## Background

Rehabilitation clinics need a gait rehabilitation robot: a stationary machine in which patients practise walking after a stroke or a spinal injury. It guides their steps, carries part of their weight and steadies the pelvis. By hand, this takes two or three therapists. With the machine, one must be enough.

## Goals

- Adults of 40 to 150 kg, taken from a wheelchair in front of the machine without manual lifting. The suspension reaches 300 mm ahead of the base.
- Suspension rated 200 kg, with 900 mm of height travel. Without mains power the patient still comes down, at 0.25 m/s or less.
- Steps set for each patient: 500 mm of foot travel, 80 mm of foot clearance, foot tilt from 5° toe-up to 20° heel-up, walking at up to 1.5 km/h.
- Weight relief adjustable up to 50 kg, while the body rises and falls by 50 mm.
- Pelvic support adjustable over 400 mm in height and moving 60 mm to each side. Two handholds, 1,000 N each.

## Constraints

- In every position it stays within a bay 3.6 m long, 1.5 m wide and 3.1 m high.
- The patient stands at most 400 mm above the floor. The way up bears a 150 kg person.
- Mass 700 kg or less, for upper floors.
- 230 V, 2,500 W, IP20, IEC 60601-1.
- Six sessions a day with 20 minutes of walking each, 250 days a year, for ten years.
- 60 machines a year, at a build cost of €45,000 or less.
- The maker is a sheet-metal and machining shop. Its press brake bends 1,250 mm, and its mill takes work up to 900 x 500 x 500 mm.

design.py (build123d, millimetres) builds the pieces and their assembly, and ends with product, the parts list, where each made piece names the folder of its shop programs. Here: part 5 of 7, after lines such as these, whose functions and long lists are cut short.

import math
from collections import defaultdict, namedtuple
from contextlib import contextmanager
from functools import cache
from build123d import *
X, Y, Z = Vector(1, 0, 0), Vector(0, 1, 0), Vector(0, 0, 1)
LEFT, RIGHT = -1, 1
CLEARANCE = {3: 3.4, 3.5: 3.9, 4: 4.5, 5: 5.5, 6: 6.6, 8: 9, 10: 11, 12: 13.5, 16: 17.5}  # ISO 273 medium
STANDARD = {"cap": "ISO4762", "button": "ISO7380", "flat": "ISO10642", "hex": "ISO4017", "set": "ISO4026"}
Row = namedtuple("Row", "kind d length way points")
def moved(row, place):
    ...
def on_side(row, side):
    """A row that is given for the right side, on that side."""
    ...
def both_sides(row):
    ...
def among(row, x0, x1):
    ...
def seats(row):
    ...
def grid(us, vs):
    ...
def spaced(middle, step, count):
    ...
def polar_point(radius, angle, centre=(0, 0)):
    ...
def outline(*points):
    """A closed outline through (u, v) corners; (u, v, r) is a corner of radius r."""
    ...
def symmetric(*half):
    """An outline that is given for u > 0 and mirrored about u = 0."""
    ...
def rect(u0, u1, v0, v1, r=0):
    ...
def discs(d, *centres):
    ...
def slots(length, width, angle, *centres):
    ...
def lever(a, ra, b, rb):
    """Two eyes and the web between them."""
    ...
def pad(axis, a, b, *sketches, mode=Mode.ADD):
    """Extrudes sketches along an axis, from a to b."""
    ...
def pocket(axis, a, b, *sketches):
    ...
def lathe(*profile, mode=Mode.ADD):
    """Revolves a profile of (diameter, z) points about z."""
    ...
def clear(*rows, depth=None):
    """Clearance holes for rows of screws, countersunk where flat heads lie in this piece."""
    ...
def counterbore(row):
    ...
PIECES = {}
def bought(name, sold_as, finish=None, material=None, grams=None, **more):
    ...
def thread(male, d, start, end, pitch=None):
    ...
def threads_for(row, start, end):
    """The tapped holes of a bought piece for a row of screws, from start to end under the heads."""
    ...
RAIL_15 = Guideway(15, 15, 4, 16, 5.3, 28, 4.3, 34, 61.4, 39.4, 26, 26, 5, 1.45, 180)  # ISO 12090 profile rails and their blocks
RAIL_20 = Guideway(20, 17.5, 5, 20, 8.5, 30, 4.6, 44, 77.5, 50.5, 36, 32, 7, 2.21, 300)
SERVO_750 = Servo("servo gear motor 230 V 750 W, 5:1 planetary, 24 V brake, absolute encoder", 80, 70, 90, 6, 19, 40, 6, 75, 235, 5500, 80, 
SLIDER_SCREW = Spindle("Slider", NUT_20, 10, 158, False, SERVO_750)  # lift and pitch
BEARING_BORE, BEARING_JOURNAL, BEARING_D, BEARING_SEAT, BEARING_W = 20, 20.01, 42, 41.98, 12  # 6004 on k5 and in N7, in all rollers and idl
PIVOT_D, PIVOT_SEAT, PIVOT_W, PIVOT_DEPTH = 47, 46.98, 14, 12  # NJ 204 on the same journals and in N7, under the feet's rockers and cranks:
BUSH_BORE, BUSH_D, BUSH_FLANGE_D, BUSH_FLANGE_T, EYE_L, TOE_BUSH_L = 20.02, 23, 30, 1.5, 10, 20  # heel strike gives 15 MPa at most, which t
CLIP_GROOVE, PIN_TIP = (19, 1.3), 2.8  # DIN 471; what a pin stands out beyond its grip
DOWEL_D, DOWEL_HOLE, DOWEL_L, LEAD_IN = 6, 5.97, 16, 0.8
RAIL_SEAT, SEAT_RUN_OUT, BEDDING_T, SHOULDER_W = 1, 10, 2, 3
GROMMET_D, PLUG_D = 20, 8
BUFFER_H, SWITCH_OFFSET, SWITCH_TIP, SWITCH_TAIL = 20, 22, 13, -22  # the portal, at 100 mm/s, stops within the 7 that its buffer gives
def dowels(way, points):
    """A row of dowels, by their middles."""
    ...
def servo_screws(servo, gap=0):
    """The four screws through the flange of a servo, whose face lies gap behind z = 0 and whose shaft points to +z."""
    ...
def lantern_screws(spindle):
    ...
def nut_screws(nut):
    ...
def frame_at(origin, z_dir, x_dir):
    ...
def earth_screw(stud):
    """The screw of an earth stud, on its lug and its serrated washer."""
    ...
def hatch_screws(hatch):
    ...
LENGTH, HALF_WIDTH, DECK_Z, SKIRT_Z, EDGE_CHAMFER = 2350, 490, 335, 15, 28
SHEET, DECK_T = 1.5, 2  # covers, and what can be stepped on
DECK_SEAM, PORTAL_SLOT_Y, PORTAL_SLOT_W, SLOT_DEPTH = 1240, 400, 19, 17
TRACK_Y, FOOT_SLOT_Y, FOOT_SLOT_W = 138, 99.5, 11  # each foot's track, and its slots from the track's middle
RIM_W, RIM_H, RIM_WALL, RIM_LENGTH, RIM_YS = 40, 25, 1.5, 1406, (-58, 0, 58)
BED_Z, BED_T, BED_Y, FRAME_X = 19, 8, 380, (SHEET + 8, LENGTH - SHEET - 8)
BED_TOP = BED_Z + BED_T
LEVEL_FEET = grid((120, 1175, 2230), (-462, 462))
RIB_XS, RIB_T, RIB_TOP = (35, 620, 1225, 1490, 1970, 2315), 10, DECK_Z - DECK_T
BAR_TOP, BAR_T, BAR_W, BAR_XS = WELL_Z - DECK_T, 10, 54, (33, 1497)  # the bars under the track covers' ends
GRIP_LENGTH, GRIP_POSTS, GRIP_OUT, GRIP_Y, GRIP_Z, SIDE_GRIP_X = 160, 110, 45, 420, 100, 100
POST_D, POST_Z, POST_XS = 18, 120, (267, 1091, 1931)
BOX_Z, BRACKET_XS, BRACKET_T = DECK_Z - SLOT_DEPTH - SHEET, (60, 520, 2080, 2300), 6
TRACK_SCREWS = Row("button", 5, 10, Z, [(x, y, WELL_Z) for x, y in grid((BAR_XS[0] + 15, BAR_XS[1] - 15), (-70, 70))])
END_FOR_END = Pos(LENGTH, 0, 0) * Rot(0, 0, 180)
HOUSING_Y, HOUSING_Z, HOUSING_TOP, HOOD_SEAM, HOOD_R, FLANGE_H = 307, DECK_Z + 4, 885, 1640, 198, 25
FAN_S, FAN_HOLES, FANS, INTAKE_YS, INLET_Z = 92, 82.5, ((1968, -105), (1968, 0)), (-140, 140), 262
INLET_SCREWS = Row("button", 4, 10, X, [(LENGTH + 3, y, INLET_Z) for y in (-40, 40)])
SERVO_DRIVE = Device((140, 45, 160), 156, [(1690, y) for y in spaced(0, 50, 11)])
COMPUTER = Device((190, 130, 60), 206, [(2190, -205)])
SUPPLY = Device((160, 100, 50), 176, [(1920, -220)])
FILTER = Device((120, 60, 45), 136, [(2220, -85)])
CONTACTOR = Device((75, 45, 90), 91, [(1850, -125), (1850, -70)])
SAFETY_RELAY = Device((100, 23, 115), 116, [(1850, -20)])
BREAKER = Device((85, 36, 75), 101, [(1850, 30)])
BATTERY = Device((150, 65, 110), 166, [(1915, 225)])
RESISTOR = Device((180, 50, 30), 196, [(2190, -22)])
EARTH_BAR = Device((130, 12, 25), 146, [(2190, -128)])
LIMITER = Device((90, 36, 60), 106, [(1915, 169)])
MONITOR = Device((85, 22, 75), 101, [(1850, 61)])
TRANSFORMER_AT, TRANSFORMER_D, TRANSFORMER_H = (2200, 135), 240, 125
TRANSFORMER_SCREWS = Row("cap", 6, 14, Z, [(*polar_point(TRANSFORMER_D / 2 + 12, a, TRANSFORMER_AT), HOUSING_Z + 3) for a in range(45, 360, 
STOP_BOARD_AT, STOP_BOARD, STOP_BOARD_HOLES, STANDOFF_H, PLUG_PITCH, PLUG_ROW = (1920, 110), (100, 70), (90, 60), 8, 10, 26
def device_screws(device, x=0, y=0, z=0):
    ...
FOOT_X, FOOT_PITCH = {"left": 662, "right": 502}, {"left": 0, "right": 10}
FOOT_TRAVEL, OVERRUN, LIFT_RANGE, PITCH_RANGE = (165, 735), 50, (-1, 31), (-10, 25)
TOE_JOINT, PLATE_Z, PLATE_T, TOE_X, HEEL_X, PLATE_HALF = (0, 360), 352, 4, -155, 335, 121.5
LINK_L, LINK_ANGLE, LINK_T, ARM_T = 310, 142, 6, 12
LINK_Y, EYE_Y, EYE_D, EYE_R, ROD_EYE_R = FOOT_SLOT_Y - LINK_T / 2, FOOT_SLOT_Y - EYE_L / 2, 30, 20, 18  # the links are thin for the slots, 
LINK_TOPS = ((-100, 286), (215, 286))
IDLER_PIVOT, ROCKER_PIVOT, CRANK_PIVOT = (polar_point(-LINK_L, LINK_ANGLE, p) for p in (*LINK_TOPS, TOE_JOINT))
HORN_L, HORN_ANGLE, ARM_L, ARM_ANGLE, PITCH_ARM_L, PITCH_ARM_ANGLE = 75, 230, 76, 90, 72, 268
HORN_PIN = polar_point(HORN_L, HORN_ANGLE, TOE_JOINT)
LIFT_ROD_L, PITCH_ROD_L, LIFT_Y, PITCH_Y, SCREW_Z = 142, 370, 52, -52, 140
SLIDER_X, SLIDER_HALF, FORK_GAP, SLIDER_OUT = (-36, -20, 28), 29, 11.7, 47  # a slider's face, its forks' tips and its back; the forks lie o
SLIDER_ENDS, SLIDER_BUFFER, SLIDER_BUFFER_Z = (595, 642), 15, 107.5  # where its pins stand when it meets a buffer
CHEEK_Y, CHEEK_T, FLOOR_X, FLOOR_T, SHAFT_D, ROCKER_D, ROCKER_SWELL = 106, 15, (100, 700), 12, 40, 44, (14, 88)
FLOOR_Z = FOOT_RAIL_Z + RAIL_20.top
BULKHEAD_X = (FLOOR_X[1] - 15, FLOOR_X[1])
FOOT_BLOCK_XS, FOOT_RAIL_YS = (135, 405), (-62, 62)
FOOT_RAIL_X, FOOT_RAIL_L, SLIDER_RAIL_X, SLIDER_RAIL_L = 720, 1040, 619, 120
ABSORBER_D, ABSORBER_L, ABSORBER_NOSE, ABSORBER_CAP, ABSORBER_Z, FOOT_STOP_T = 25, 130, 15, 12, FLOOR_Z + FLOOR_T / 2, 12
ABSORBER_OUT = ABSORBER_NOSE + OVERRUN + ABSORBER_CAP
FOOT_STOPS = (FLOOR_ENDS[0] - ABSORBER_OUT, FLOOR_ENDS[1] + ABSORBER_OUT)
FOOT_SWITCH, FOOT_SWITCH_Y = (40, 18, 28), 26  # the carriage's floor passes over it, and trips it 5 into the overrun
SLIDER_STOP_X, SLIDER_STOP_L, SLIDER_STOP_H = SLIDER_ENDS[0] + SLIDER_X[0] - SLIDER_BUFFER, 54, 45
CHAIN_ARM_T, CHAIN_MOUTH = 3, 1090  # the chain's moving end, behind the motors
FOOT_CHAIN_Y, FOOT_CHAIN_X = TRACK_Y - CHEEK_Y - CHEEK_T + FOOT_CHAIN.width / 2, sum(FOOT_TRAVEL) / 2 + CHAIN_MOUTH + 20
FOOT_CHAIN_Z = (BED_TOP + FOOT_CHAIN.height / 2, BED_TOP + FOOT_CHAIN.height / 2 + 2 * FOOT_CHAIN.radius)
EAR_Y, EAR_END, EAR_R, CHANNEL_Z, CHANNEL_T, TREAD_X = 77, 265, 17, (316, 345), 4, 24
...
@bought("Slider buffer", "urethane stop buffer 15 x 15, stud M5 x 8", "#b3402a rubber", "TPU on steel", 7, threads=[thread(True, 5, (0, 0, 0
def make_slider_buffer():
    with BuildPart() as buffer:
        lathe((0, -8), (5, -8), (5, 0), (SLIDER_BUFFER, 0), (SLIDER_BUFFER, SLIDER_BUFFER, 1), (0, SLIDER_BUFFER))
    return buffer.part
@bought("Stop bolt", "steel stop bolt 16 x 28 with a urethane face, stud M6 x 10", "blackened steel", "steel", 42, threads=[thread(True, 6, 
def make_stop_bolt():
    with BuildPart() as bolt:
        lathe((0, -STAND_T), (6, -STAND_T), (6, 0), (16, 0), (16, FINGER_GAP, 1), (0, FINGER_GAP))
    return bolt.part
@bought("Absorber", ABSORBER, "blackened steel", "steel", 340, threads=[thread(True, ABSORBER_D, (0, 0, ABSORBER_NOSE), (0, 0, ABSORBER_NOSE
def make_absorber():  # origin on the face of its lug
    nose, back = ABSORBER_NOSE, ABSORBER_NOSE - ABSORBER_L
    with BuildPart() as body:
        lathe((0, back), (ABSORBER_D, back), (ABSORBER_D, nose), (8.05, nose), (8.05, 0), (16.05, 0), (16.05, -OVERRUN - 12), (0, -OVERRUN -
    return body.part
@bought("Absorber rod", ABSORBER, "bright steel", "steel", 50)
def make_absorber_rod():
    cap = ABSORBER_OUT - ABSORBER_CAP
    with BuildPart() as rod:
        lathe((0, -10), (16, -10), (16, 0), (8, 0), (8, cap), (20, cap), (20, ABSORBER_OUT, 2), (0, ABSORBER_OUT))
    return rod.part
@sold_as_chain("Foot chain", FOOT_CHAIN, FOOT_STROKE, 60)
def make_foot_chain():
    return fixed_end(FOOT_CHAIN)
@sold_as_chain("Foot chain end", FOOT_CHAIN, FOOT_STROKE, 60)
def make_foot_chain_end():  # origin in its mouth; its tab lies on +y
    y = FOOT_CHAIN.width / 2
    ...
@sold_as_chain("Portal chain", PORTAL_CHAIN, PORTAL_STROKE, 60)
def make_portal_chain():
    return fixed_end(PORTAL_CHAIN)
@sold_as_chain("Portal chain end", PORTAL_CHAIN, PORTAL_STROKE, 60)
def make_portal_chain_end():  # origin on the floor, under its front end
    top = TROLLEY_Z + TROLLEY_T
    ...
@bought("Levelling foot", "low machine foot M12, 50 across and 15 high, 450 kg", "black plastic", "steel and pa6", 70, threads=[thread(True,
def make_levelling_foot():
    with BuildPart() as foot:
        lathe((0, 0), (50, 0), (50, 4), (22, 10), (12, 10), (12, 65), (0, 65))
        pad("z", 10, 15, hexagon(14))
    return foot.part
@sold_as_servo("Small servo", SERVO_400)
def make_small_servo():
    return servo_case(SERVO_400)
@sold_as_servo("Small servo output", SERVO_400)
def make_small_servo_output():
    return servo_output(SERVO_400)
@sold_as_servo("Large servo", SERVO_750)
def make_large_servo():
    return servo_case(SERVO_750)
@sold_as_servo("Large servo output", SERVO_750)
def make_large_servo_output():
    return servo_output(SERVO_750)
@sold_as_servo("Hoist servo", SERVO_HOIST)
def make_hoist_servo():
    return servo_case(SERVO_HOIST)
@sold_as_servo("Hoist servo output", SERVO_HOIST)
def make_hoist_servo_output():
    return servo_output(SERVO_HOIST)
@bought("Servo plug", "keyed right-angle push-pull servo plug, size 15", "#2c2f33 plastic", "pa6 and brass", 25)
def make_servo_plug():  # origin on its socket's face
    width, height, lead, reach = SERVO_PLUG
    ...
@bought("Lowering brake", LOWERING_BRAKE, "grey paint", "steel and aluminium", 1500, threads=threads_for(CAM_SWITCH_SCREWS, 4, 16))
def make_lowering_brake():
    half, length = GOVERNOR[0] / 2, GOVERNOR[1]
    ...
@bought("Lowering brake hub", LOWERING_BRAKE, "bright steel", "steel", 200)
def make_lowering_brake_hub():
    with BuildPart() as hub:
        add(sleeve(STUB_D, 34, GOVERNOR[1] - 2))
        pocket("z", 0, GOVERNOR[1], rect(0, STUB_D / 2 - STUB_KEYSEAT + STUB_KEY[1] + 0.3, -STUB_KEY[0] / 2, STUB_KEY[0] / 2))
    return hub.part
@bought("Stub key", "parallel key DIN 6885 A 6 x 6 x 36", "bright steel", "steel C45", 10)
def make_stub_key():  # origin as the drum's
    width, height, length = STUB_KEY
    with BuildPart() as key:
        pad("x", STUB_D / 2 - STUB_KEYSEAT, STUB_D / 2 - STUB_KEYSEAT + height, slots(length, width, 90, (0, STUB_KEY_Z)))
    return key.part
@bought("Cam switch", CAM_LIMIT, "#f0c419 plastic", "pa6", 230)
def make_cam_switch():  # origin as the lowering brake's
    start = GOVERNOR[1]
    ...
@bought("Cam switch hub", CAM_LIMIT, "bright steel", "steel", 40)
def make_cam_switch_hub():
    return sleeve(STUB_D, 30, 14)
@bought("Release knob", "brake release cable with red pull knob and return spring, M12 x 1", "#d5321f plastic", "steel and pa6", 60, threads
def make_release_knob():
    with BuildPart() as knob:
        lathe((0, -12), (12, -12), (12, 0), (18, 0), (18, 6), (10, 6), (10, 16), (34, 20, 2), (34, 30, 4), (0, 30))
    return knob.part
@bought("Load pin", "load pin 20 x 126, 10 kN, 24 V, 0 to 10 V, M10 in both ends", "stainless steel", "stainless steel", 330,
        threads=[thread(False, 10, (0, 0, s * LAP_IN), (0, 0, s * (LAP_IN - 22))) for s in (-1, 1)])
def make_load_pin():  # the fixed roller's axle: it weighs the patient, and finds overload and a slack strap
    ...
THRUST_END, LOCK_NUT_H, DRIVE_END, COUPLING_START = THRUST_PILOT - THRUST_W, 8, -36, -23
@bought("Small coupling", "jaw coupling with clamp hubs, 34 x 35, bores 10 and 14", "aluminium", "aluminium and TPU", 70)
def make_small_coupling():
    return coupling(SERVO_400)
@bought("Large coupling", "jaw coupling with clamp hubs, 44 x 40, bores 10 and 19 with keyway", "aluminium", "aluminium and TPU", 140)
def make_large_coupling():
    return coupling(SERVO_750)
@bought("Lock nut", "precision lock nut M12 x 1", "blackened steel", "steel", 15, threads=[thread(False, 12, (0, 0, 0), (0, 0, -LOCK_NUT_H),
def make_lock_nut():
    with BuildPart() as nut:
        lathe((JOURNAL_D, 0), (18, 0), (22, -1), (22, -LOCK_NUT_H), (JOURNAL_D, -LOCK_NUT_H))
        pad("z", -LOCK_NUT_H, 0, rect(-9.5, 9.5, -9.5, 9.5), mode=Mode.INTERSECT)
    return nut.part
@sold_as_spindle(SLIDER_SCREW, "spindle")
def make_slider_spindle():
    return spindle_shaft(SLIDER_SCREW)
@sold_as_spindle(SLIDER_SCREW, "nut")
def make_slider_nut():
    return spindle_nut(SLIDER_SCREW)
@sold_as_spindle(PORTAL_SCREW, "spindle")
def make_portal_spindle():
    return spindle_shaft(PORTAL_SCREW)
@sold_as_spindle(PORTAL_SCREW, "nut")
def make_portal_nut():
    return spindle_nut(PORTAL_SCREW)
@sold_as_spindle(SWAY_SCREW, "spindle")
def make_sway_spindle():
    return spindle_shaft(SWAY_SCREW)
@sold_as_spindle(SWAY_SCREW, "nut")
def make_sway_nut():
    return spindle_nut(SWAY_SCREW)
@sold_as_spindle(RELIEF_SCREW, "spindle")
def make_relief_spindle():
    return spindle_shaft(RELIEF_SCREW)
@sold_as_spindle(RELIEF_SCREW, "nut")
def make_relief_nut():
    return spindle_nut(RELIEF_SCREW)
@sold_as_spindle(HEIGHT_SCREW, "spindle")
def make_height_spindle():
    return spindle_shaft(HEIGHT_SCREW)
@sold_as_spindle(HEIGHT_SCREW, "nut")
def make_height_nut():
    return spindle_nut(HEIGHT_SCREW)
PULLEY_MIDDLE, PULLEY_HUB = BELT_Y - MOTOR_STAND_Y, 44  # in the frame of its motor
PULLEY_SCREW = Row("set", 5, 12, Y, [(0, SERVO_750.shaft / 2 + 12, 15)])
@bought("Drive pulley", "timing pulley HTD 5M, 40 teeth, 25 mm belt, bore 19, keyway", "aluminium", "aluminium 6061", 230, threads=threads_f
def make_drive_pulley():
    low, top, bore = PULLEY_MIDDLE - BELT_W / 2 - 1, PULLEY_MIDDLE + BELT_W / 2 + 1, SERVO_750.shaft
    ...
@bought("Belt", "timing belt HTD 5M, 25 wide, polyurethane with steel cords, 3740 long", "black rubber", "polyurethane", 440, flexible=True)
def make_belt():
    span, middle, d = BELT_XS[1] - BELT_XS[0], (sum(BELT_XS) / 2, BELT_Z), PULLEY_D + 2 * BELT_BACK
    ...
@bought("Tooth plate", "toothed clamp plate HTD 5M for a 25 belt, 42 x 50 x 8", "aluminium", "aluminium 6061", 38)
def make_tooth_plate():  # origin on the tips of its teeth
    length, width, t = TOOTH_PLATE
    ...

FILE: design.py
# ================================================================ BOUGHT: WHAT THE PATIENT AND THE THERAPIST TOUCH


@bought("Load cell", "compression load cell 25 x 26, 2 kN, 2 mV/V", "stainless steel", "stainless steel", 70,
        threads=[thread(False, 6, (0, 0, 0), (0, 0, 10)), thread(False, 5, (0, 0, CELL_H), (0, 0, CELL_H - 9))])
def make_load_cell():
    with BuildPart() as cell:
        lathe((0, 10), (6, 10), (6, 0), (25, 0), (25, CELL_H - 3), (22, CELL_H), (5, CELL_H), (5, CELL_H - 9), (0, CELL_H - 9))
    return cell.part


@bought("Foot strap", "padded binding strap with ratchet buckle, 36 wide", "#141416 plastic", "TPU", 110)
def make_foot_strap():  # origin between its two screws
    with BuildPart() as strap:
        pad("x", -18, 18, symmetric((BINDING_Y + 4, -18), (BINDING_Y + 4, 88, 56)))
        pad("x", -18, 18, rect(-28, 28, 86, 95, 4))
        pocket("x", -18, 18, symmetric((BINDING_Y, -20), (BINDING_Y, 82, 52)))
        pad("y", -PLATE_HALF, PLATE_HALF, slots(160, 36, 90, (0, 62)), mode=Mode.INTERSECT)
        pocket("y", -PLATE_HALF, PLATE_HALF, discs(CLEARANCE[STRAP_SCREWS.d]))
    return strap.part


@bought("Guide pin", "dowel pin ISO 8734 6 m6 x 16", "bright steel", "hardened steel", 3.5)
def make_guide_pin():  # also the dowel that locates plates and stands; origin in its middle
    end = [(DOWEL_D, DOWEL_L / 2 - 0.8), (DOWEL_D - 1, DOWEL_L / 2), (0, DOWEL_L / 2)]
    with BuildPart() as dowel:
        lathe(*end, *[(d, -z) for d, z in reversed(end)])
    return dowel.part


@bought("Heel lever", "adjustable clamping lever M6 x 16, lever 92 mm", "#2f8f72 plastic", "pa6 and steel", 45, threads=[thread(True, 6, (0, 0, 0), (0, 0, -16))])
def make_heel_lever():
    with BuildPart() as hand_lever:
        lathe((0, -16), (6, -16), (6, 0), (13, 0), (13, 34), (19, 34), (19, 56, 3), (0, 56))
        pad("y", -5, 5, lever((0, 48), 6, (92, 62), 4))
    return hand_lever.part


PLUNGER, PLUNGER_SEAT = "spring-loaded index plunger M16 x 1.5, hardened pin 10, stroke 10, spring 15 to 35 N", ARM_SIZE / 2 - INDEX_D / 2


@bought("Index plunger", PLUNGER, "blackened steel", "steel", 40, threads=[thread(True, 16, (0, 0, PLUNGER_SEAT), (0, 0, 1), 1.5)])
def make_index_plunger():  # origin on the hub's rim
    bore = PLUNGER_D + 0.05
    with BuildPart() as body:
        lathe((0, 1), (16, 1), (16, 36), (0, 36))
        pad("z", PLUNGER_SEAT, PLUNGER_SEAT + 10, hexagon(22))
        lathe((0, 1), (bore, 1), (bore, 12), (13, 12), (13, 18 + PLUNGER_STROKE), (bore, 18 + PLUNGER_STROKE), (bore, 36), (0, 36), mode=Mode.SUBTRACT)
    return body.part


@bought("Index plunger pin", PLUNGER, "black plastic", "hardened steel and pa6", 45)
def make_index_plunger_pin():
    d = PLUNGER_D
    with BuildPart() as pin:
        lathe((0, -PLUNGER_IN), (d - 1.5, -PLUNGER_IN), (d, 0.75 - PLUNGER_IN), (d, 12), (12.9, 12), (12.9, 18), (d, 18), (d, 36), (18, 36), (18, 46), (33, 50, 2), (33, 60, 4), (0, 60))
    return pin.part


PATIENT_BUTTON = "patient's stop button with a clamp for a 35 rail, 2 NC, 24 V, on a coiled cord"


@bought("Patient button", PATIENT_BUTTON, "#7c93ab plastic", "ABS and silicone", 70)
def make_patient_button():  # origin on the handrail's axis
    r = HANDRAIL_D / 2
    with BuildPart() as button:
        lathe((0, r), (44, r), (48, r + 2), (48, r + 22, 3), (18.4, r + 22), (18.4, r + 18), (0, r + 18))
        pad("x", -10, 10, discs(HANDRAIL_D + 4))
        pocket("x", -10, 10, discs(HANDRAIL_D))
    return button.part


@bought("Patient button key", PATIENT_BUTTON, "#e8875e plastic", "ABS", 2)
def make_patient_button_key():
    r = HANDRAIL_D / 2
    with BuildPart() as key:
        lathe((0, r + 18), (18, r + 18), (18, r + 24, 1.5), (0, r + 24))
    return key.part


@bought("Pendant", "corded hand control with six keys and a magnet back, 24 V", "#8d9092 plastic", "ABS", 180)
def make_pendant():  # hoist, portal and pelvic height, each both ways
    w, length, t = PENDANT
    with BuildPart() as pendant:
        pad("z", 0, t, rect(-w / 2, w / 2, -length / 2, length / 2, 10))
        fillet(pendant.faces().sort_by(Axis.Z)[-1].edges(), 4)
        pad("z", t, t + 1, discs(14, *grid(spaced(0, 22, 2), spaced(12, 26, 3))))
    return pendant.part


@bought("Cord socket", "keyed panel socket M12 x 1 with its plug, 8 poles, 24 V", "nickel", "brass and pa6", 25, threads=[thread(True, 12, (0, 0, 0), (0, 0, -10), 1)])
def make_cord_socket():
    with BuildPart() as socket:
        lathe((0, -10), (12, -10), (12, 0), (16, 0), (16, 14), (13, 14), (13, 28), (7, 36), (0, 36))
    return socket.part


@bought("Clip knob", "star knob 40, M8x12 stud, DIN 6336", "black plastic", "pa6 and steel", 28, threads=[thread(True, 8, (0, 0, 0), (0, 0, -12))])
def make_clip_knob():
    with BuildPart() as knob:
        lathe((0, -12), (8, -12), (8, 0), (18, 0), (18, 13), (40, 13, 2), (40, 26, 3), (0, 26))
        pocket("z", 13, 26, discs(12, *[polar_point(22, 360 * k / 7) for k in range(7)]))
    return knob.part


def tube_plug(w, h, wall):
    with BuildPart() as plug:
        pad("z", 0, 4, rect(-w / 2, w / 2, -h / 2, h / 2, 2 * wall))
        pad("z", -16, 0, rect(wall - w / 2, w / 2 - wall, wall - h / 2, h / 2 - wall, wall))
        pocket("z", -16, 0, rect(wall + 2 - w / 2, w / 2 - wall - 2, wall + 2 - h / 2, h / 2 - wall - 2, wall))
    return plug.part


@bought("Arm plug", "tube end plug for tube 100 x 100 x 3", "white plastic", "LDPE", 45)
def make_arm_plug():
    return tube_plug(ARM_SIZE, ARM_SIZE, ARM_WALL)


@bought("Handrail plug", "domed tube end plug for tube 35 x 5", "black plastic", "LDPE", 7)
def make_handrail_plug():
    with BuildPart() as plug:
        lathe((0, -14), (HANDRAIL_D - 2 * HANDRAIL_WALL, -14), (HANDRAIL_D - 2 * HANDRAIL_WALL, 0), (HANDRAIL_D, 0), (HANDRAIL_D, 12, 10), (0, 12))
    return plug.part


@bought("Blanking plug", "domed snap-in blanking plug for an 8 hole in a 4 wall", "#eff0ee plastic", "LDPE", 0.3)
def make_blanking_plug():  # the bead of its hollow shank springs out behind the wall
    shank, bead, bore = PLUG_D - 0.2, PLUG_D + 0.6, PLUG_D - 1.6
    with BuildPart() as plug:
        lathe((0, 0), (bore, 0), (bore, -7), (PLUG_D - 0.6, -7), (bead, -FRAME_T - 0.5), (shank, -FRAME_T), (shank, 0), (12, 0), (12, 3, 2.5), (0, 3))
    return plug.part


@bought("Pelvic pad", "upholstered back pad 270 x 205 x 40 on a board with six M6 inserts", "#141416 fabric", "foam, plywood and vinyl", 650,
        threads=threads_for(PAD_SCREWS, 4, 20) + [hole for row in PAD_STRAP_ROWS for hole in threads_for(row, 10, 26)])
def make_pelvic_pad():
    back = PAD_X - 4
    with BuildPart() as cushion:
        pad("x", back - PAD_T, back, symmetric(*PAD_OUTLINE))
        fillet(cushion.faces().sort_by(Axis.X)[0].edges(), 8)
        pocket("x", back - 16, back, discs(6, *[tuple(p)[1:] for row in (PAD_SCREWS, *PAD_STRAP_ROWS) for p in row.points]))
    return cushion.part


@bought("Buckle", "side-release buckle for 45 mm webbing, female half", "black plastic", "acetal", 22)
def make_buckle():  # origin at the webbing's end
    with BuildPart() as buckle:
        pad("x", -5, 5, symmetric((31, -22, 3), (31, -12), (26, 0), (26, 16, 3)))
        pocket("z", 0, 16, rect(-1, 1, -STRAP_W / 2, STRAP_W / 2))
        pocket("z", -22, -6, rect(-3, 3, -24, 24))
    return buckle.part


@bought("Way cover", "pleated way cover 100 wide, with end flanges and edge ribs", "#101012 plastic", "coated fabric on PVC stiffeners", 300)
def make_way_cover():
    (low, top), (front, back), foot = COVER_Z, COVER_X, GUIDE_STOP_Z + 2
    count = 70
    pleats = [(front + 4 * (k % 2), foot + (top - 14 - foot) * k / count) for k in range(count + 1)]
    with BuildPart() as cover:
        pad("y", -GUIDE_IN, GUIDE_IN, outline((back, low), (back, top), (back - 3, top), (back - 3, top - 14), *reversed(pleats), (back - 3, foot), (back - 3, low)))
        pad("z", foot, GUIDE_CAP_Z - 2, *[rect(back, HEIGHT_PLATE_X - 0.5, *sorted((s * GUIDE_IN, s * (GUIDE_IN - 3)))) for s in (LEFT, RIGHT)])
        clear(COVER_TOP_SCREWS, COVER_FOOT_SCREWS)
    return cover.part


SWIVEL_TOP = 222


HOIST_STRAP = "hoist strap 45 wide with ball swivel, stud M12, and a doubled, punched tail, 10 kN"


@bought("Strap tail", HOIST_STRAP, "#25272d fabric", "polyester", 4)
def make_strap_tail():  # origin as the drum's; a new strap is tacked to the old one's tail, and drawn in from the boom's tip
    with BuildPart() as tail:
        pad("x", -DRUM_FLAT - 2 * STRAP_T, -DRUM_FLAT, rect(-14, 14, -STRAP_W / 2, STRAP_W / 2))
        pocket("x", -DRUM_D, 0, discs(CLEARANCE[STRAP_BAR_SCREWS.d], *[p[1:] for p in STRAP_BAR_SCREWS.points]))
    return tail.part


@bought("Strap swivel", HOIST_STRAP, "#25272d plastic", "steel, rubber and polyester", 380,
        threads=[thread(True, 12, (0, 0, HUB_Z[1]), (0, 0, HUB_Z[1] - 24))])
def make_strap_swivel():  # origin as the spreader's
    top = HUB_Z[1]
    with BuildPart() as swivel:
        lathe((0, top - 24), (12, top - 24), (12, top), (22, top), (22, BALL_Z), (0, BALL_Z))
        with Locations((0, 0, BALL_Z)):
            Sphere(BALL_D / 2)
        pad("x", -3, 3, symmetric((14, BALL_Z), (STRAP_W / 2, BALL_Z + 35), (STRAP_W / 2, SWIVEL_TOP)))
    return swivel.part


TOUCH_SCREEN = "panel-mount touch monitor 11.6 in, 24 V 12 W"


@bought("Screen", TOUCH_SCREEN, "#3a3d42 plastic", "aluminium and ABS", 1100)
def make_screen():
    w, h = SCREEN[0] / 2, SCREEN[1] / 2
    with BuildPart() as screen:
        pad("z", 0, 5, rect(-w, w, -h, h, 6))
        pad("z", -32, 0, rect(12 - w, w - 12, 12 - h, h - 12, 4))
        pocket("z", 4, 5, rect(10 - w, w - 10, 11 - h, h - 11))
        clear(SCREEN_SCREWS)
    return screen.part


@bought("Screen glass", TOUCH_SCREEN, "#b9cdee plastic", "glass", 100)
def make_screen_glass():
    w, h = SCREEN[0] / 2 - 11.2, SCREEN[1] / 2 - 12.2
    with BuildPart() as glass:
        pad("z", 4, 5, rect(-w, w, -h, h))
    return glass.part


STOP_NAME, RESET_NAME = "emergency stop mushroom with yellow ring, for a 22 mm hole, 2 NC, 24 V", "panel push button 19 mm, 1 NO, 24 V"


def button_body(d, collar, rise):
    with BuildPart() as body:
        lathe((0, -42), (d - 2, -42), (d - 2, -14), (d, -14), (d, 0), (collar, 0), (collar, rise, 1), (0, rise))
    return body.part


def button_nut(d):
    with BuildPart() as nut:
        lathe((d, -FRAME_T), (d + 7, -FRAME_T), (d + 7, -FRAME_T - 6), (d, -FRAME_T - 6))
    return nut.part


@bought("Stop button", STOP_NAME, "#f0c419 plastic", "pa6", 40, threads=[thread(True, 22, (0, 0, -0.5), (0, 0, -14), 1.5)])
def make_stop_button():
    return button_body(22, 44, 9)


@bought("Stop button head", STOP_NAME, "#d5321f plastic", "pa6", 9)
def make_stop_button_head():
    with BuildPart() as head:
        lathe((0, 9), (20, 9), (20, 20), (30, 22), (30, 39, 5), (0, 39))
    return head.part


@bought("Stop button nut", STOP_NAME, "grey plastic", "pa6", 4, threads=[thread(False, 22, (0, 0, -FRAME_T), (0, 0, -FRAME_T - 6), 1.5)])
def make_stop_button_nut():
    return button_nut(22)


@bought("Reset button", RESET_NAME, "#2b2c2e plastic", "anodised aluminium", 18, threads=[thread(True, 19, (0, 0, -0.5), (0, 0, -14), 1)])
def make_reset_button():
    return button_body(19, 25, 6)


@bought("Reset button nut", RESET_NAME, "bright steel", "brass", 5, threads=[thread(False, 19, (0, 0, -FRAME_T), (0, 0, -FRAME_T - 6), 1)])
def make_reset_button_nut():
    return button_nut(19)


# ================================================================ BOUGHT: ELECTRICS


def sensor(d, front, back):
    with BuildPart() as part:
        lathe((0, front), (d - 1, front), (d, front - 0.5), (d, back), (0, back))
    return part.part


@bought("Limit switch", "inductive proximity switch M12 x 1, 8 mm on all metals, 24 V PNP NC", "nickel", "brass", 30, threads=[thread(True, 12, (0, 0, SWITCH_TIP), (0, 0, SWITCH_TAIL), 1)])
def make_limit_switch():
    return sensor(12, SWITCH_TIP, SWITCH_TAIL)


@bought("Foot switch", "inductive limit switch, block 40 x 18 x 28, senses upward, 8 mm on all metals, 24 V PNP NC", "#f0c419 plastic", "pbt", 35)
def make_foot_switch():
    length, width, height = FOOT_SWITCH
    with BuildPart() as switch:
        pad("z", 0, height, rect(-length / 2, length / 2, -width / 2, width / 2, 2))
        counterbore(FOOT_SWITCH_SCREWS)
    return switch.part


@bought("Spring sensor", "ultrasonic distance sensor M12 x 1, 24 V, 0 to 10 V", "nickel", "brass", 30, threads=[thread(True, 12, (0, 0, 35), (0, 0, -15), 1)])
def make_spring_sensor():
    return sensor(12, 35, -15)


def device_case(device, fins=0):
    (length, width, height), tab = device.size, min(device.size[1], 30) / 2
    with BuildPart() as case:
        pad("z", 0, height, rect(-length / 2, length / 2, -width / 2, width / 2, 2))
        pad("z", 0, 2, rect(-device.span / 2 - 6, device.span / 2 + 6, -tab, tab, 2))
        pocket("z", height - 10, height, rect(-length, 16 - length / 2, -width, width))  # the step of the terminals
        if fins:
            pocket("z", height - 12, height, *[rect(x - 3, x + 3, -width, width) for x in spaced(10, 12, fins)])
        clear(device_screws(device))
    return case.part


@bought("Servo drive", "servo drive 230 V 750 W, 5 A rated, 15 A peak, EtherCAT, STO, brake output, shared DC link, chopper", "#2c2f33 plastic", "aluminium and PC", 900)
def make_servo_drive():
    return device_case(SERVO_DRIVE)


@bought("Computer", "fanless box computer with EtherCAT master, 24 V 40 W", "aluminium", "aluminium", 1500)
def make_computer():
    return device_case(COMPUTER, 12)


@bought("Supply", "medical power supply 230 V to 24 V 13 A", "zinc steel", "steel", 850)
def make_supply():
    return device_case(SUPPLY)


@bought("Mains filter", "mains filter 250 V 16 A, medical", "zinc steel", "steel", 350)
def make_mains_filter():
    return device_case(FILTER)


@bought("Contactor", "contactor 25 A, coil 24 V, mirror contact", "grey plastic", "pa6", 380)
def make_contactor():
    return device_case(CONTACTOR)


@bought("Safety relay", "two-channel safety relay 24 V, 3 NO", "#f0c419 plastic", "pa6", 200)
def make_safety_relay():
    return device_case(SAFETY_RELAY)


@bought("Breaker", "two-pole circuit breaker 250 V 10 A, curve C, on a rail foot", "#d9dad8 plastic", "pa6", 240)
def make_breaker():
    return device_case(BREAKER)


@bought("Battery", "backup module 24 V 1.3 Ah, sealed lead cells with charger, cut-off and 15 A fuse", "#2c2f33 plastic", "lead and ABS", 1700)
def make_battery():
    return device_case(BATTERY)


@bought("Earth bar", "earth terminal bar, 10 ways", "brass", "brass", 190)
def make_earth_bar():
    return device_case(EARTH_BAR)


@bought("Inrush limiter", "inrush current limiter for toroidal transformers, 230 V 16 A, with bypass relay", "grey plastic", "pa6", 220)
def make_inrush_limiter():
    return device_case(LIMITER)


@bought("Insulation monitor", "insulation monitor for an isolated 230 V supply, with alarm contact", "#d9dad8 plastic", "pa6", 150)
def make_insulation_monitor():
    return device_case(MONITOR)


@bought("Braking resistor", "braking resistor 50 ohm 200 W with thermal switch", "aluminium", "aluminium", 500)
def make_braking_resistor():
    return device_case(RESISTOR)


@bought("Transformer", "toroidal isolating transformer 230 V to 230 V 2500 VA, with thermal fuse", "black plastic", "copper and iron", 19000)
def make_transformer():
    at = moved(TRANSFORMER_SCREWS, Pos(-TRANSFORMER_AT[0], -TRANSFORMER_AT[1], -HOUSING_Z))
    with BuildPart() as transformer:
        lathe((70, 3), (TRANSFORMER_D, 3), (TRANSFORMER_D, TRANSFORMER_H, 18), (70, TRANSFORMER_H, 18))
        pad("z", 0, 3, rect(-104, 104, -104, 104, 5))
        clear(at)
    return transformer.part


FAN = "cooling fan 92 x 25, 24 V 3 W"


@bought("Fan", FAN, "black plastic", "pbt, glass-filled", 50)
def make_fan():
    with BuildPart() as fan:
        pad("z", 0, 25, rect(-FAN_S / 2, FAN_S / 2, -FAN_S / 2, FAN_S / 2, 4))
        pocket("z", 0, 25, discs(88.2), discs(4.3, *grid(spaced(0, FAN_HOLES, 2), spaced(0, FAN_HOLES, 2))))
        pad("z", 0, 3, discs(37), rect(-45, 45, -2, 2), rect(-2, 2, -45, 45))
    return fan.part


@bought("Fan rotor", FAN, "dark grey plastic", "pbt, glass-filled", 34)
def make_fan_rotor():
    with BuildPart() as rotor:
        pad("z", 3, 23, discs(37))
        with PolarLocations(29, 7):
            with Locations(Pos(0, 0, 13) * Rot(35, 0, 0)):
                Box(26, 22, 1.2)
    return rotor.part


@bought("Mains inlet", "IEC C20 inlet with two-pole switch and 16 A breaker, 250 V", "black plastic", "pa6", 90)
def make_mains_inlet():  # origin on the panel
    with BuildPart() as inlet:
        pad("z", 0, 3, rect(-47, 47, -24, 24, 4))
        pad("z", -35, 0, rect(-29.5, 29.5, -19.5, 19.5, 3))
        pad("z", 3, 7, rect(12, 27, -12, 12, 1))
        pocket("z", -18, 3, rect(-26, 7, -12.5, 12.5, 3))
        pocket("z", 0, 3, discs(CLEARANCE[4], *[(p[1], 0) for p in INLET_SCREWS.points]))
    return inlet.part


# ================================================================ ASSEMBLY: each copy gets its place, body, joins and step of the order here

Unit = namedtuple("Unit", "frame body")
HERE, FRAME = Pos(0, 0, 0), Unit(Pos(0, 0, 0), "frame")
places, bodies = defaultdict(list), {"frame": []}
order, joins, joints, loops, couples, stops, drives, springs, tools, carries = ([] for _ in range(10))
benches = [order]


def within(unit, frame=HERE, body=None):
    return Unit(unit.frame * frame, body or unit.body)


def point(unit, p=(0, 0, 0)):
    return [round(c, 3) + 0.0 for c in (unit.frame * Pos(Vector(p))).position]


def heading(unit, way):
    return [round(c, 5) + 0.0 for c in (Location((0, 0, 0), unit.frame.orientation) * Pos(Vector(way))).position]


def half_turn(x):
    return Pos(x, 0, 0) * Rot(0, 0, 180) * Pos(-x, 0, 0)


def sided(side, x=0):
    """Leaves a piece on the right, or turns it about an upright at x to the left."""
    return HERE if side == RIGHT else half_turn(x)


def copy_of(unit, name, at=HERE, **joined):
    places[name].append(unit.frame * at)
    copy = f"{name}-{len(places[name])}"
    bodies.setdefault(unit.body, []).append(copy)
    for how, others in joined.items():
        joins.extend([copy, other, how] for other in ([others] if isinstance(others, str) else others))
    return copy


def put(unit, copies, way, travel=60):
    """A step of the order; way is the side that the copies come from, or a list of moves from their place outward."""
    route = {"path": [heading(unit, move) for move in way]} if isinstance(way, list) else {"from": heading(unit, Vector(way).normalized()), "travel": travel}
    benches[-1].append({"put": copies, **route} if benches[-1] else {"put": copies})


def fit(unit, name, at=HERE, way=Z, travel=60, **joined):
    copy = copy_of(unit, name, at, **joined)
    put(unit, [copy], way, travel)
    return copy

def screw(unit, *rows, travel=0, aside=None):
    """Puts each row straight in, as one step."""
    for row in rows:
        name = f"{row.kind.capitalize()} screw {'' if row.kind == 'tapping' else 'M'}{row.d}x{row.length:g}"
        PIECES[name] = {"bought": f"{STANDARD.get(row.kind, 'TAPPING')} {name.split()[-1]}"}
        put(unit, [copy_of(unit, name, seat) for seat in seats(row)], row.way, row.length + 1 + travel)
        benches[-1][-1].update({"aside": aside} if aside else {})


def dowel(unit, row, *into, travel=30):
    """Presses a row of dowels through the piece that is already screwed on."""
    copies = [copy_of(unit, "Guide pin", seat, press=into) for seat in seats(row)]
    put(unit, copies, row.way, travel)
    return copies


@contextmanager
def bench(unit, name, way=Z, travel=300):
    """What is fitted inside is built aside, and then put in as one."""
    benches.append([])
    yield
    steps = benches.pop()
    name += f" {len(order) + 1}.{len(benches[-1]) + 1}" if len(benches) > 1 else ""
    benches[-1].append({"group": name, "steps": steps})
    put(unit, ["@" + name], way, travel)


def joint(unit, name, kind, moves, at, axis, span=None, **more):
    joints.append({"name": name, "type": kind, "on": unit.body, "moves": moves, "at": point(unit, at), "axis": heading(unit, axis), **({"range": list(span)} if span else {}), **more})
    return within(unit, body=moves)


def drive(name, servo, rated, peak, speed):
    drives.append({"joint": name, "by": list(servo), "rated": rated, "peak": peak, "speed": speed, "brake": True})


def bearing(name, housing, shaft, at, way, travel=30):
    """Puts both rings of a bearing in; housing and shaft are each a unit and the copy that the ring is pressed to, if it is there yet."""
    rings = [copy_of(unit, f"{name} {ring}", at, press=[seat] if seat else []) for ring, (unit, seat) in (("outer", housing), ("inner", shaft))]
    put(housing[0], rings, way, travel)
    return rings


def guideway(unit, rider, name, rail, seat, offsets, screws, bedded_on=None):
    """A rail with its blocks, which belong to the body that rides on it, and are pushed aside for the screws under them."""
    here = within(unit, seat)
    if bedded_on:
        benches[-1].append({"put": [copy_of(here, f"{name} bedding", glue=bedded_on)], "in_place": "poured"})
    blocks = [copy_of(within(here, body=rider), f"{name} block", Pos(x, 0, 0)) for x in offsets]
    put(here, [copy_of(here, f"{name} rail"), *blocks], Z)
    shifts = defaultdict(list)
    for p in screws.points:
        steps = [k * sign * math.copysign(1, -p[0]) for k in range(0, 200, 10) for sign in (1, -1)]
        shifts[next(s for s in steps if all(abs(x + s - p[0]) > rail.block_l / 2 + rail.screw for x in offsets))].append(p)
    for shift, points in shifts.items():
        screw(here, screws._replace(points=points), travel=50, aside={block: heading(here, X * shift) for block in blocks if shift})


def servo_motor(unit, rotor, name, way=-Z, travel=45):
    pair = copy_of(unit, name), copy_of(within(unit, body=rotor), f"{name} output")
    put(unit, list(pair), way, travel)
    return pair


def spindle_in(spindle, rotor, nut_unit, way=-Z, travel=80):
    """Puts a spindle with its nut in, and screws the nut to what is there; rotor is the drive's frame and the body that turns."""
    pair = copy_of(rotor, f"{spindle.name} spindle"), copy_of(nut_unit, f"{spindle.name} nut")
    put(nut_unit, list(pair), way, travel)
    screw(nut_unit, nut_screws(spindle.nut))
    return pair


def screw_drive(spindle, unit, rotor, pair, slide, sense=1):
    """Bearing, lock nut, coupling, lantern and motor of a spindle that stands in its bulkhead; sense is 1 where the slide counts away from the motor."""
    size, turning = "Large" if spindle.servo is SERVO_750 else "Small", within(unit, body=rotor)
    bearing("Thrust bearing", (unit, None), (turning, pair[0]), Pos(0, 0, THRUST_END), -Z, 45)
    fit(turning, "Lock nut", Pos(0, 0, THRUST_END), -Z, 30)
    fit(unit, f"{size} lantern", HERE, -Z, 40)
    coupler = fit(turning, f"{size} coupling", HERE, -Z, 60, clamp=pair[0])
    servo = servo_motor(within(unit, Pos(0, 0, -spindle.servo.lantern)), rotor, f"{size} servo")
    joins.append([coupler, servo[1], "clamp"])
    screw(unit, lantern_screws(spindle))
    joint(unit, rotor, "hinge", rotor, (0, 0, 0), Z)
    couples.append({"follows": rotor, "drive": slide, "ratio": -sense * 360 / spindle.lead, "between": list(pair), "unit": True})
    return servo


def wheel_on_axle(unit, name, wheel, half, spacer=None):
    """A wheel with its two bearings, along the unit's z; gives the inner rings."""
    turning = joint(unit, name, "hinge", name, (0, 0, 0), Z)
    hub = fit(turning, wheel)
    rings = [bearing("Bearing", (turning, hub), (unit, None), Pos(0, 0, -half), -Z)[1]]
    if spacer:
        fit(unit, spacer, Pos(0, 0, BEARING_W - half), Z, 30)
    return hub, [*rings, bearing("Bearing", (turning, hub), (unit, None), Pos(0, 0, half - BEARING_W), Z)[1]]


def end_stops(lugs, switches):
    """The buffer in each of the portal's stop lugs, with or without a limit switch; gives the buffers."""
    for lug in lugs * switches:
        fit(lug, "Limit switch", frame_at((0, SWITCH_OFFSET, 0), X, Y), -X, 30)
        fit(lug, "Sensor nut", frame_at((-STAND_T, SWITCH_OFFSET, 0), -X, Y), -X, 20)
    return [fit(lug, "Buffer", frame_at((0, 0, 0), X, Y), X, 12) for lug in lugs]


def sprung_unit(unit, name, parts, stroke, travel, holds_by):
    """A bought unit whose rod slides along z against a spring of its own; gives the rod."""
    rod = joint(unit, name, "slide", name, (0, 0, 0), Z * stroke / abs(stroke), (0, abs(stroke)), holds_by=holds_by)
    pair = copy_of(unit, parts[0]), copy_of(rod, parts[1])
    put(unit, list(pair), Z, travel)
    stop_ends(name, (0, abs(stroke)), pair, pair)
    return pair[1]


def earth(unit, stud):
    fit(within(unit, stud), "Lock washer", HERE, Z, 20)
    fit(within(unit, stud), "Earth lug", Pos(0, 0, 1), Z, 20)
    screw(unit, earth_screw(stud))


def close_hatch(unit, name, hatch):
    fit(within(unit, hatch.frame), name)
    screw(within(unit, hatch.frame), hatch_screws(hatch))


def stop_ends(name, span, *pairs):
    stops.extend({"joint": name, "at": at, "between": list(pair)} for at, pair in zip(span, pairs))


# ---------------------------------------------------------------- the welded frame


def idler_stand(side):
    return Pos(BELT_XS[0], side * (IDLER_STAND_Y + STAND_T / 2) - STAND_T / 2, BELT_Z)


def build_frame():
    bed, lugs = fit(FRAME, "Bed plate"), defaultdict(list)
    spine = fit(FRAME, "Spine", weld=bed)
    beams = {side: fit(FRAME, "Side beam", Pos(FRAME_X[0], side * PORTAL_SLOT_Y, BED_TOP), weld=bed) for side in (LEFT, RIGHT)}
    for end, way in ((HERE, -X), (END_FOR_END, X)):
        fit(FRAME, "End plate", end, way, weld=[bed, spine, *beams.values()])
    track_bars = [fit(FRAME, "Track bar", Pos(x, 0, 0) * Rot(0, 0, turn), weld=spine) for x, turn in zip(BAR_XS, (0, 180))]
    for side, beam in beams.items():
        bar = fit(FRAME, "Rail bar", Pos(0, side * PORTAL_SLOT_Y, PORTAL_RAIL_Z), weld=beam)
        ribs = [fit(FRAME, "Deck rib", Pos(x, 0, 0) * sided(side), weld=beam) for x in RIB_XS]
        fit(FRAME, "Well guard", sided(side, sum(GUARD_X) / 2), weld=[ribs[3], track_bars[1]])
        for x, z in [(x, POST_Z) for x in POST_XS] + [(x, GRIP_Z) for x in spaced(SIDE_GRIP_X, GRIP_POSTS, 2) if side == LEFT]:
            fit(FRAME, "Cover post", frame_at((x, side * (HALF_WIDTH - SHEET), z), side * Y, X), side * Y, weld=beam)
        for x in BRACKET_XS:
            fit(FRAME, "Cover bracket", Pos(x, 0, 0) * sided(side), side * Y, weld=beam)
        fit(FRAME, "Idler stand", idler_stand(side), weld=bed)
        for name, xs, y, z, height, on in (("Foot stop", FOOT_STOPS, TRACK_Y, ABSORBER_Z, 0, bed), ("Portal stop", PORTAL_STOPS, PORTAL_SLOT_Y, PORTAL_RAIL_Z - BEDDING_T, PORTAL_STOP_H, bar)):
            for x, turn in zip(xs, (0, 180)):
                lug = within(FRAME, Pos(x, side * y, z) * Rot(0, 0, turn))
                fit(lug, name, weld=on)
                lugs[name, side].append(within(lug, Pos(0, 0, height)))
    fit(FRAME, "Chain trough", HERE, Y, weld=beams[RIGHT])
    for x, y in LEVEL_FEET:
        fit(FRAME, "Levelling foot", Pos(x, y, 0), -Z)
        fit(FRAME, "Foot nut", Pos(x, y, BED_TOP))
    return lugs


# ---------------------------------------------------------------- the feet


def across(p, y, side):
    """On a pin's axis at y, with z toward that side."""
    return frame_at((p[0], y, p[1]), side * Y, X)


def swung(p, y, side, angle, t=LINK_T):
    """A plate with its root at p, which reaches from y its thickness toward that side."""
    return Pos(p[0], y if side == RIGHT else y - t, p[1]) * Rot(0, -angle, 0)


def on_pin(p, y=0):
    return p[0], y, p[1]


def slant(a, b):
    return math.degrees(math.atan2(b[1] - a[1], b[0] - a[0]))


def bushed_eye(unit, plate, p, y, side, out, thin):
    """A bush that reaches from y toward side, with its flange on that side where out is 1; a thin link gets an eye for it."""
    seat = fit(unit, "Link eye", across(p, y + side * EYE_L * (out < 0), side * out), side * out * Y, 15, weld=plate) if thin else plate
    fit(unit, "Bush", across(p, y + side * EYE_L * (out > 0), side * out), side * out * Y, 15, press=seat)


def bushed_link(unit, name, a, b, y, side, flanges, way, travel=60):
    """A link or rod from a to b with a bush in each eye; flanges are 1 on its face toward side, and -1 on the other."""
    t = LINK_T if name == "Link" else EYE_L
    with bench(unit, unit.body, way, travel):
        plate = fit(unit, name, swung(a, y + side * (EYE_L - t) / 2, side, slant(a, b), t))
        for p, out in zip((a, b), flanges):
            bushed_eye(unit, plate, p, y, side, out, t < EYE_L)


def clipped_pin(unit, name, p, y, side, grip, into):
    """A headed pin that is pressed in from one side and kept by a circlip."""
    pin_unit = within(unit, across(p, y, side))
    pin_copy = fit(pin_unit, name, HERE, Z, grip + 4, press=into)
    fit(pin_unit, "Circlip", Pos(0, 0, -grip - CLIP_GROOVE[1] + 0.05) * Rot(0, 0, 90 - 90 * side), -Z, 6, snap=pin_copy)


def plug_in(unit, servo, seats):
    for seat in seats:
        fit(within(unit, seat), "Servo plug", HERE, Z, 10, press=servo[0])


def close_loop(unit, first, second, p, y):
    loops.append({"between": [first, second], "at": point(unit, on_pin(p, y)), "axis": [0, 1, 0]})


def build_slider(foot, hand, axis, y, pin_at, rod_length, lever_body):
    """A slider on its rail, with its stop, its spindle, and the two rods that reach a lever's pin."""
    name, at = f"{hand} {axis}", (pin_at[0] + math.sqrt(rod_length ** 2 - (pin_at[1] - SCREW_Z) ** 2), SCREW_Z)
    rider = joint(foot, f"{name} slider", "slide", f"{name} slider", on_pin(at, y), X)
    guideway(foot, rider.body, "Slider", RAIL_15, slider_rail_seat(y), [at[0] - SLIDER_RAIL_X], SLIDER_RAIL_SCREWS)
    lane, origin = within(foot, Pos(0, y, 0)), within(rider, Pos(on_pin(at, y)))
    with bench(foot, f"{name} stop", Z, 100):
        fit(lane, "Slider stop")
        fit(lane, "Slider buffer", frame_at((SLIDER_STOP_X, 0, SLIDER_BUFFER_Z), X, Y), X, 10)
    screw(lane, SLIDER_STOP_SCREWS)
    with bench(foot, rider.body, Z, 100):
        block = fit(origin, "Slider")
        for k, side in enumerate((LEFT, RIGHT), 1):
            rod_y = y + side * (SLIDER_HALF + BUSH_FLANGE_T)
            rod = joint(rider, f"{name} rod {k}", "hinge", f"{name} rod {k}", on_pin(at, rod_y + side * EYE_L / 2), Y)
            bushed_link(rod, f"{axis.capitalize()} rod", at, pin_at, rod_y, side, (-1, -1), -X, 60)
            fit(rider, "Slider pin", across(at, y + side * SLIDER_OUT, side), side * Y, 30, press=block)
            close_loop(foot, rod.body, lever_body, pin_at, rod_y + side * EYE_L / 2)
        screw(origin, SLIDER_PIN_SCREWS)
    screw(origin, SLIDER_SCREWS, travel=60)
    return spindle_in(SLIDER_SCREW, within(foot, foot_drive(y), f"{name} spindle"), within(origin, NUT_IN_SLIDER), -Z, 200)


def build_carriage(foot, hand, side):
    pitch = FOOT_PITCH[hand]
    arm_pin, crank_pin, horn_pin = polar_point(ARM_L, ARM_ANGLE, ROCKER_PIVOT), polar_point(HORN_L, HORN_ANGLE + pitch, CRANK_PIVOT), polar_point(HORN_L, HORN_ANGLE + pitch, TOE_JOINT)
    pitch_pin = polar_point(PITCH_ARM_L, PITCH_ARM_ANGLE + pitch, CRANK_PIVOT)
    rocker = joint(foot, f"{hand} lift", "hinge", f"{hand} rocker", on_pin(ROCKER_PIVOT), Y, LIFT_RANGE)
    crank = joint(foot, f"{hand} crank", "hinge", f"{hand} crank", on_pin(CRANK_PIVOT), -Y)
    floor = fit(foot, "Carriage floor")
    arms_at = lambda unit, name, pivot, y, angle, shaft, way: [fit(unit, name, swung(pivot, y + s * (SLIDER_HALF - ARM_T), s, angle, ARM_T), way * Y, 170, weld=shaft) for s in (-way, way)]
    pairs = {"lift": build_slider(foot, hand, "lift", LIFT_Y, arm_pin, LIFT_ROD_L, rocker.body)}
    with bench(foot, rocker.body, [Z * 20, -X * 420]):
        rocker_shaft = fit(rocker, "Rocker shaft", across(ROCKER_PIVOT, 0, RIGHT))
        arms = arms_at(rocker, "Rocker arm", ROCKER_PIVOT, LIFT_Y, ARM_ANGLE, rocker_shaft, RIGHT)
        for s in (LEFT, RIGHT):
            long_arm = fit(rocker, "Rocker link", swung(ROCKER_PIVOT, s * LINK_Y, s, LINK_ANGLE), s * Y, 30, weld=rocker_shaft)
            bushed_eye(rocker, long_arm, LINK_TOPS[1], s * EYE_Y, s, 1, thin=True)
    pairs["pitch"] = build_slider(foot, hand, "pitch", PITCH_Y, pitch_pin, PITCH_ROD_L, crank.body)
    with bench(foot, f"{hand} bulkhead", X, 60):
        bulkhead = fit(foot, "Carriage bulkhead")
        put(foot, [copy_of(foot, "Slider buffer", frame_at((BULKHEAD_X[0], y, SLIDER_BUFFER_Z), -X, Y)) for y in (LIFT_Y, PITCH_Y)], -X, 10)
    clipped_pin(rocker, "Crank pin", arm_pin, LIFT_Y - CRANK_GRIP / 2, LEFT, CRANK_GRIP, arms)
    with bench(foot, crank.body, -X, 200):
        crank_shaft = fit(crank, "Cross shaft", across(CRANK_PIVOT, 0, RIGHT))
        levers = arms_at(crank, "Pitch arm", CRANK_PIVOT, PITCH_Y, PITCH_ARM_ANGLE + pitch, crank_shaft, LEFT)
        horns = {s: fit(crank, "Crank arm", swung(CRANK_PIVOT, s * (CRANK_ARM_OUT - ARM_T), s, HORN_ANGLE + pitch, ARM_T), s * Y, 40, weld=crank_shaft) for s in (LEFT, RIGHT)}
        for s, horn in horns.items():
            fit(crank, "Arm pin", across(crank_pin, s * (CRANK_ARM_OUT - ARM_T), -s), -s * Y, 26, press=horn)
    clipped_pin(crank, "Crank pin", pitch_pin, PITCH_Y + CRANK_GRIP / 2, RIGHT, CRANK_GRIP, levers)
    for k, s in enumerate((LEFT, RIGHT), 1):
        y, rod_y = s * FOOT_SLOT_Y, s * (PUSH_ROD_Y + EYE_L / 2)
        rod = joint(crank, f"{hand} push rod {k}", "hinge", f"{hand} push rod {k}", on_pin(crank_pin, rod_y), Y)
        bushed_link(rod, "Link", crank_pin, horn_pin, s * PUSH_ROD_Y, s, (-1, -1), s * Y, 20)
        close_loop(foot, rod.body, f"{hand} heel", horn_pin, rod_y)
        with bench(foot, f"{hand} cheek {k}", s * Y, 30):
            cheek = fit(foot, "Cheek right" if s == RIGHT else "Cheek left")
            for pivot, shaft in ((ROCKER_PIVOT, (rocker, rocker_shaft)), (CRANK_PIVOT, (crank, crank_shaft))):
                bearing("Pivot bearing", (foot, cheek), shaft, across(pivot, s * (CHEEK_Y + PIVOT_DEPTH - PIVOT_W), s), -s * Y)
            idler = joint(foot, f"{hand} front link {k}", "hinge", f"{hand} front link {k}", on_pin(IDLER_PIVOT, y), Y)
            bushed_link(idler, "Link", IDLER_PIVOT, LINK_TOPS[0], s * EYE_Y, s, (1, 1), -s * Y, 20)
            clipped_pin(foot, "Cheek pin", IDLER_PIVOT, s * CHEEK_OUT, s, CHEEK_GRIP, cheek)
            close_loop(foot, idler.body, f"{hand} toe", LINK_TOPS[0], y)
            fit(foot, "Stay shim", Pos(0, 0 if s == RIGHT else -STAY_OUT - CHEEK_Y, 0), -s * Y)
            with bench(foot, f"{hand} stay {k}", -s * Y, 60):
                stay = fit(foot, "Tail stay", Pos(0, 0 if s == RIGHT else STAY_T - 2 * STAY_OUT, 0))
                put(foot, [copy_of(foot, "Stay boss", Pos(u, s * v, STAY_TOP), weld=stay) for u, v, _ in TAIL_SCREWS.points], Z, 10)
            screw(foot, on_side(STAY_SCREWS, s))
            dowel(foot, on_side(STAY_DOWELS, s), stay, cheek)
        screw(foot, on_side(FLOOR_SCREWS, s), on_side(BULKHEAD_SCREWS if s == side else BULKHEAD_SCREWS._replace(points=BULKHEAD_SCREWS.points[2:]), s))
        dowel(foot, on_side(among(CHEEK_DOWELS, 0, BULKHEAD_X[0]), s), cheek, floor)
        dowel(foot, on_side(among(CHEEK_DOWELS, *BULKHEAD_X), s), cheek, bulkhead)
    servos = [screw_drive(SLIDER_SCREW, within(foot, foot_drive(y)), f"{hand} {axis} spindle", pairs[axis], f"{hand} {axis} slider", -1) for axis, y in (("lift", LIFT_Y), ("pitch", PITCH_Y))]
    for servo, y in zip(servos, (LIFT_Y, PITCH_Y)):
        plug_in(foot, servo, foot_plugs(y))
    # Each screw pulls 6.4 kN rated, and the drives limit its peak to 9 kN for the lift and 11 kN for the pitch. The lever is 76 for the lift in stance, and 67 at the least for the pitch.
    # A 150 kg patient at 1.2 times his weight asks 480 N m of the lift, and 420 of the pitch at heel strike. The speeds need 4500 rpm at most.
    drive(f"{hand} lift", servos[0], 485, 680, 84)
    drive(f"{hand} pitch", servos[1], 430, 737, 120)
    earth(foot, CARRIAGE_EARTH)
    fit(foot, "Chain arm", Pos(0, -side * (CHEEK_OUT + CHAIN_ARM_T / 2) - CHAIN_ARM_T / 2, 0), -side * Y)
    screw(foot, on_side(CHAIN_ARM_SCREWS, -side))
    fit(foot, "Foot chain end", Pos(CHAIN_MOUTH, side * (FOOT_CHAIN_Y - TRACK_Y), FOOT_CHAIN_Z[1]) * Rot(90 + 90 * side, 0, 0))
    screw(foot, on_side(FOOT_CHAIN_SCREWS, -side))
    fit(foot, "Belt anchor", sided(side, ANCHOR_X), side * Y)
    screw(foot, on_side(ANCHOR_SCREWS, side))
    return floor


def build_belt(foot, hand, side):
    motor = within(FRAME, across((BELT_XS[1], BELT_Z), side * MOTOR_STAND_Y, side) * Rot(0, 0, -90 * side))
    rotor = joint(motor, f"{hand} pulley", "hinge", f"{hand} pulley", (0, 0, PULLEY_MIDDLE), side * Z)
    stand = within(FRAME, motor_stand(side))
    with bench(FRAME, f"{hand} belt drive", Z, 300):
        fit(stand, "Motor foot", HERE, Y, weld=fit(stand, "Motor stand"))
        servo = servo_motor(motor, rotor.body, "Large servo")
        screw(motor, servo_screws(SERVO_750))
        pulley = fit(rotor, "Drive pulley", HERE, Z, 32)
        screw(rotor, PULLEY_SCREW)
    screw(stand, MOTOR_FOOT_SCREWS)
    idler = within(FRAME, across((BELT_XS[0], BELT_Z), side * BELT_Y, side))
    with bench(FRAME, f"{hand} idler", [-side * Y * STAND_T, Z * 300]):
        wheel_copy, rings = wheel_on_axle(idler, f"{hand} idler", "Idler pulley", 16, "Idler spacer")
        fit(idler, "Idler axle", HERE, -Z, 50, press=rings)
        fit(idler, "Idler sleeve", Pos(0, 0, 16), Z, 15)
    fit(idler, "Idler washer", Pos(0, 0, IDLER_STAND_Y + STAND_T - BELT_Y), Z, 10)
    screw(idler, IDLER_SCREW)
    fit(within(FRAME, idler_stand(side)), "Jack nut", frame_at((IDLER_EDGE, STAND_T / 2, 0), X, Z), X, 10)
    screw(within(FRAME, idler_stand(side)), JACK_SCREW)
    for x in TOOTH_PLATE_XS:
        fit(foot, "Tooth plate", Pos(x, side * (BELT_Y - TRACK_Y), BELT_INSIDE), Z, 20)
    belt = copy_of(FRAME, "Belt", Pos(0, side * BELT_Y, 0))
    order.append({"put": [belt], "in_place": "wound"})  # an open length, laid round both pulleys and then clamped
    clamp = fit(foot, "Belt clamp", sided(side, ANCHOR_X))
    screw(foot, on_side(CLAMP_SCREWS, side))
    couples.append({"follows": rotor.body, "drive": f"{hand} travel", "ratio": 360 / (PULLEY_TEETH * BELT_PITCH), "between": [pulley, clamp], "belt": belt})
    couples.append({"follows": f"{hand} idler", "drive": rotor.body, "between": [wheel_copy, pulley], "belt": belt})
    drive(f"{hand} travel", servo, 355, 1060, 2000)


def build_track(hand, side):
    span = [x - FOOT_X[hand] for x in FOOT_TRAVEL]
    foot = joint(within(FRAME, Pos(FOOT_X[hand], side * TRACK_Y, 0)), f"{hand} travel", "slide", f"{hand} carriage", (0, 0, FLOOR_Z), X, span)
    for seat in foot_rails(side):
        guideway(FRAME, foot.body, "Foot", RAIL_20, seat, [FOOT_X[hand] + x - FOOT_RAIL_X for x in FOOT_BLOCK_XS], FOOT_RAIL_SCREWS, "Bed plate-1")
    buffers = []
    for end, lug, switch in zip(("front", "rear"), LUGS["Foot stop", side], foot_switches(side)):
        nose = within(lug, frame_at((0, 0, 0), X, Y))
        buffers.append(sprung_unit(nose, f"{hand} {end} absorber", ("Absorber", "Absorber rod"), -OVERRUN, ABSORBER_L, "load"))
        fit(nose, "Absorber nut", HERE, Z, ABSORBER_OUT + 5)
        fit(within(FRAME, switch), "Foot switch")
        screw(within(FRAME, switch), FOOT_SWITCH_SCREWS)
    fit(within(FRAME, foot_chain_end(side)), "Foot chain")
    screw(within(FRAME, foot_chain_end(side)), FIXED_END_SCREWS)
    with bench(foot, foot.body, [Vector(0, 0, 2), Vector(310 - FOOT_X[hand], 0, 0), Vector(0, 0, 400)]):
        floor = build_carriage(foot, hand, side)
    screw(foot, *FOOT_BLOCK_SCREWS)
    stop_ends(f"{hand} travel", span, *[(floor, buffer) for buffer in buffers])
    build_belt(foot, hand, side)
    track = within(FRAME, Pos(0, side * TRACK_Y, 0))
    with bench(track, f"{hand} track cover", [Z * 30, -X * 1550]):
        cover = fit(track, "Track cover")
        for y in RIM_YS:
            fit(track, "Track rim", Pos((sum(BAR_XS) - RIM_LENGTH) / 2, y, BAR_TOP), -Z, weld=cover)
    screw(track, TRACK_SCREWS)
    carries.append({"on": [cover], "newtons": 1500})
    return foot


def circuit_board(unit, name, at, standoffs):
    put(unit, [copy_of(unit, "Standoff", Pos(*p, at[2])) for p in standoffs], Z, 10)
    fit(unit, name, Pos(at[0], at[1], at[2] + STANDOFF_H))
    screw(unit, Row("cap", 3, 6, Z, [(*p, at[2] + STANDOFF_H + 1.6) for p in standoffs]))


def build_heel(heel):
    channel, floor = fit(heel, "Heel channel"), CHANNEL_Z[0] + CHANNEL_T
    ears = {s: fit(heel, "Heel ear", swung((0, 0), s * EAR_Y, s, 0, ARM_T), s * Y, weld=channel) for s in (LEFT, RIGHT)}
    seats_for = {s: [ear, fit(heel, "Pin boss", across(HORN_PIN, s * EAR_OUT, s), s * Y, 10, weld=ear)] for s, ear in ears.items()}
    fit(heel, "Grommet", Pos(*HEEL_CABLE_AT, CHANNEL_Z[0]), Z, 10, snap=channel)
    circuit_board(heel, "Amplifier board", (*AMPLIFIER_AT, floor), amplifier_standoffs())
    for name, z in (("Load cell", floor), ("Cell washer", floor + CELL_H)):
        put(heel, [copy_of(heel, name, Pos(*p, z)) for p in LOAD_CELLS], Z, 40)
    screw(heel, CELL_SCREWS)
    with bench(heel, f"{heel.body} tread", Z, 60):
        tread = fit(heel, "Tread")
        for s in (LEFT, RIGHT):
            fit(heel, "Binding bracket", sided(s, BINDING_X))
            screw(heel, on_side(BINDING_SCREWS, s))
        name = f"{heel.body} stop"
        rider = within(heel, body=name)
        stop, nuts = fit(rider, "Heel stop"), fit(rider, "Nut strip", HERE, -Z)
        pins = dowel(rider, dowels(Z, [(*p, PLATE_Z + PLATE_T - DOWEL_L / 2) for p in HEEL_PINS]), nuts)
        fit(rider, "Heel lever", Pos(*HEEL_LEVER_AT, PLATE_Z + PLATE_T), Z, 18)
        joint(heel, name, "slide", name, (HEEL_LEVER_AT[0], 0, PLATE_Z), X, HEEL_STOP_RANGE, holds_by=[stop, tread])
        stop_ends(name, HEEL_STOP_RANGE, *[(pin, tread) for pin in pins])
    screw(heel, TREAD_SCREWS)
    for x, lean in zip(STRAP_PIVOTS, STRAP_LEANS):
        fit(heel, "Foot strap", Pos(x, 0, STRAP_SCREWS.points[0][2]) * Rot(0, 90 - lean, 0), Z, 60)
    screw(heel, *both_sides(STRAP_SCREWS))
    return seats_for, tread
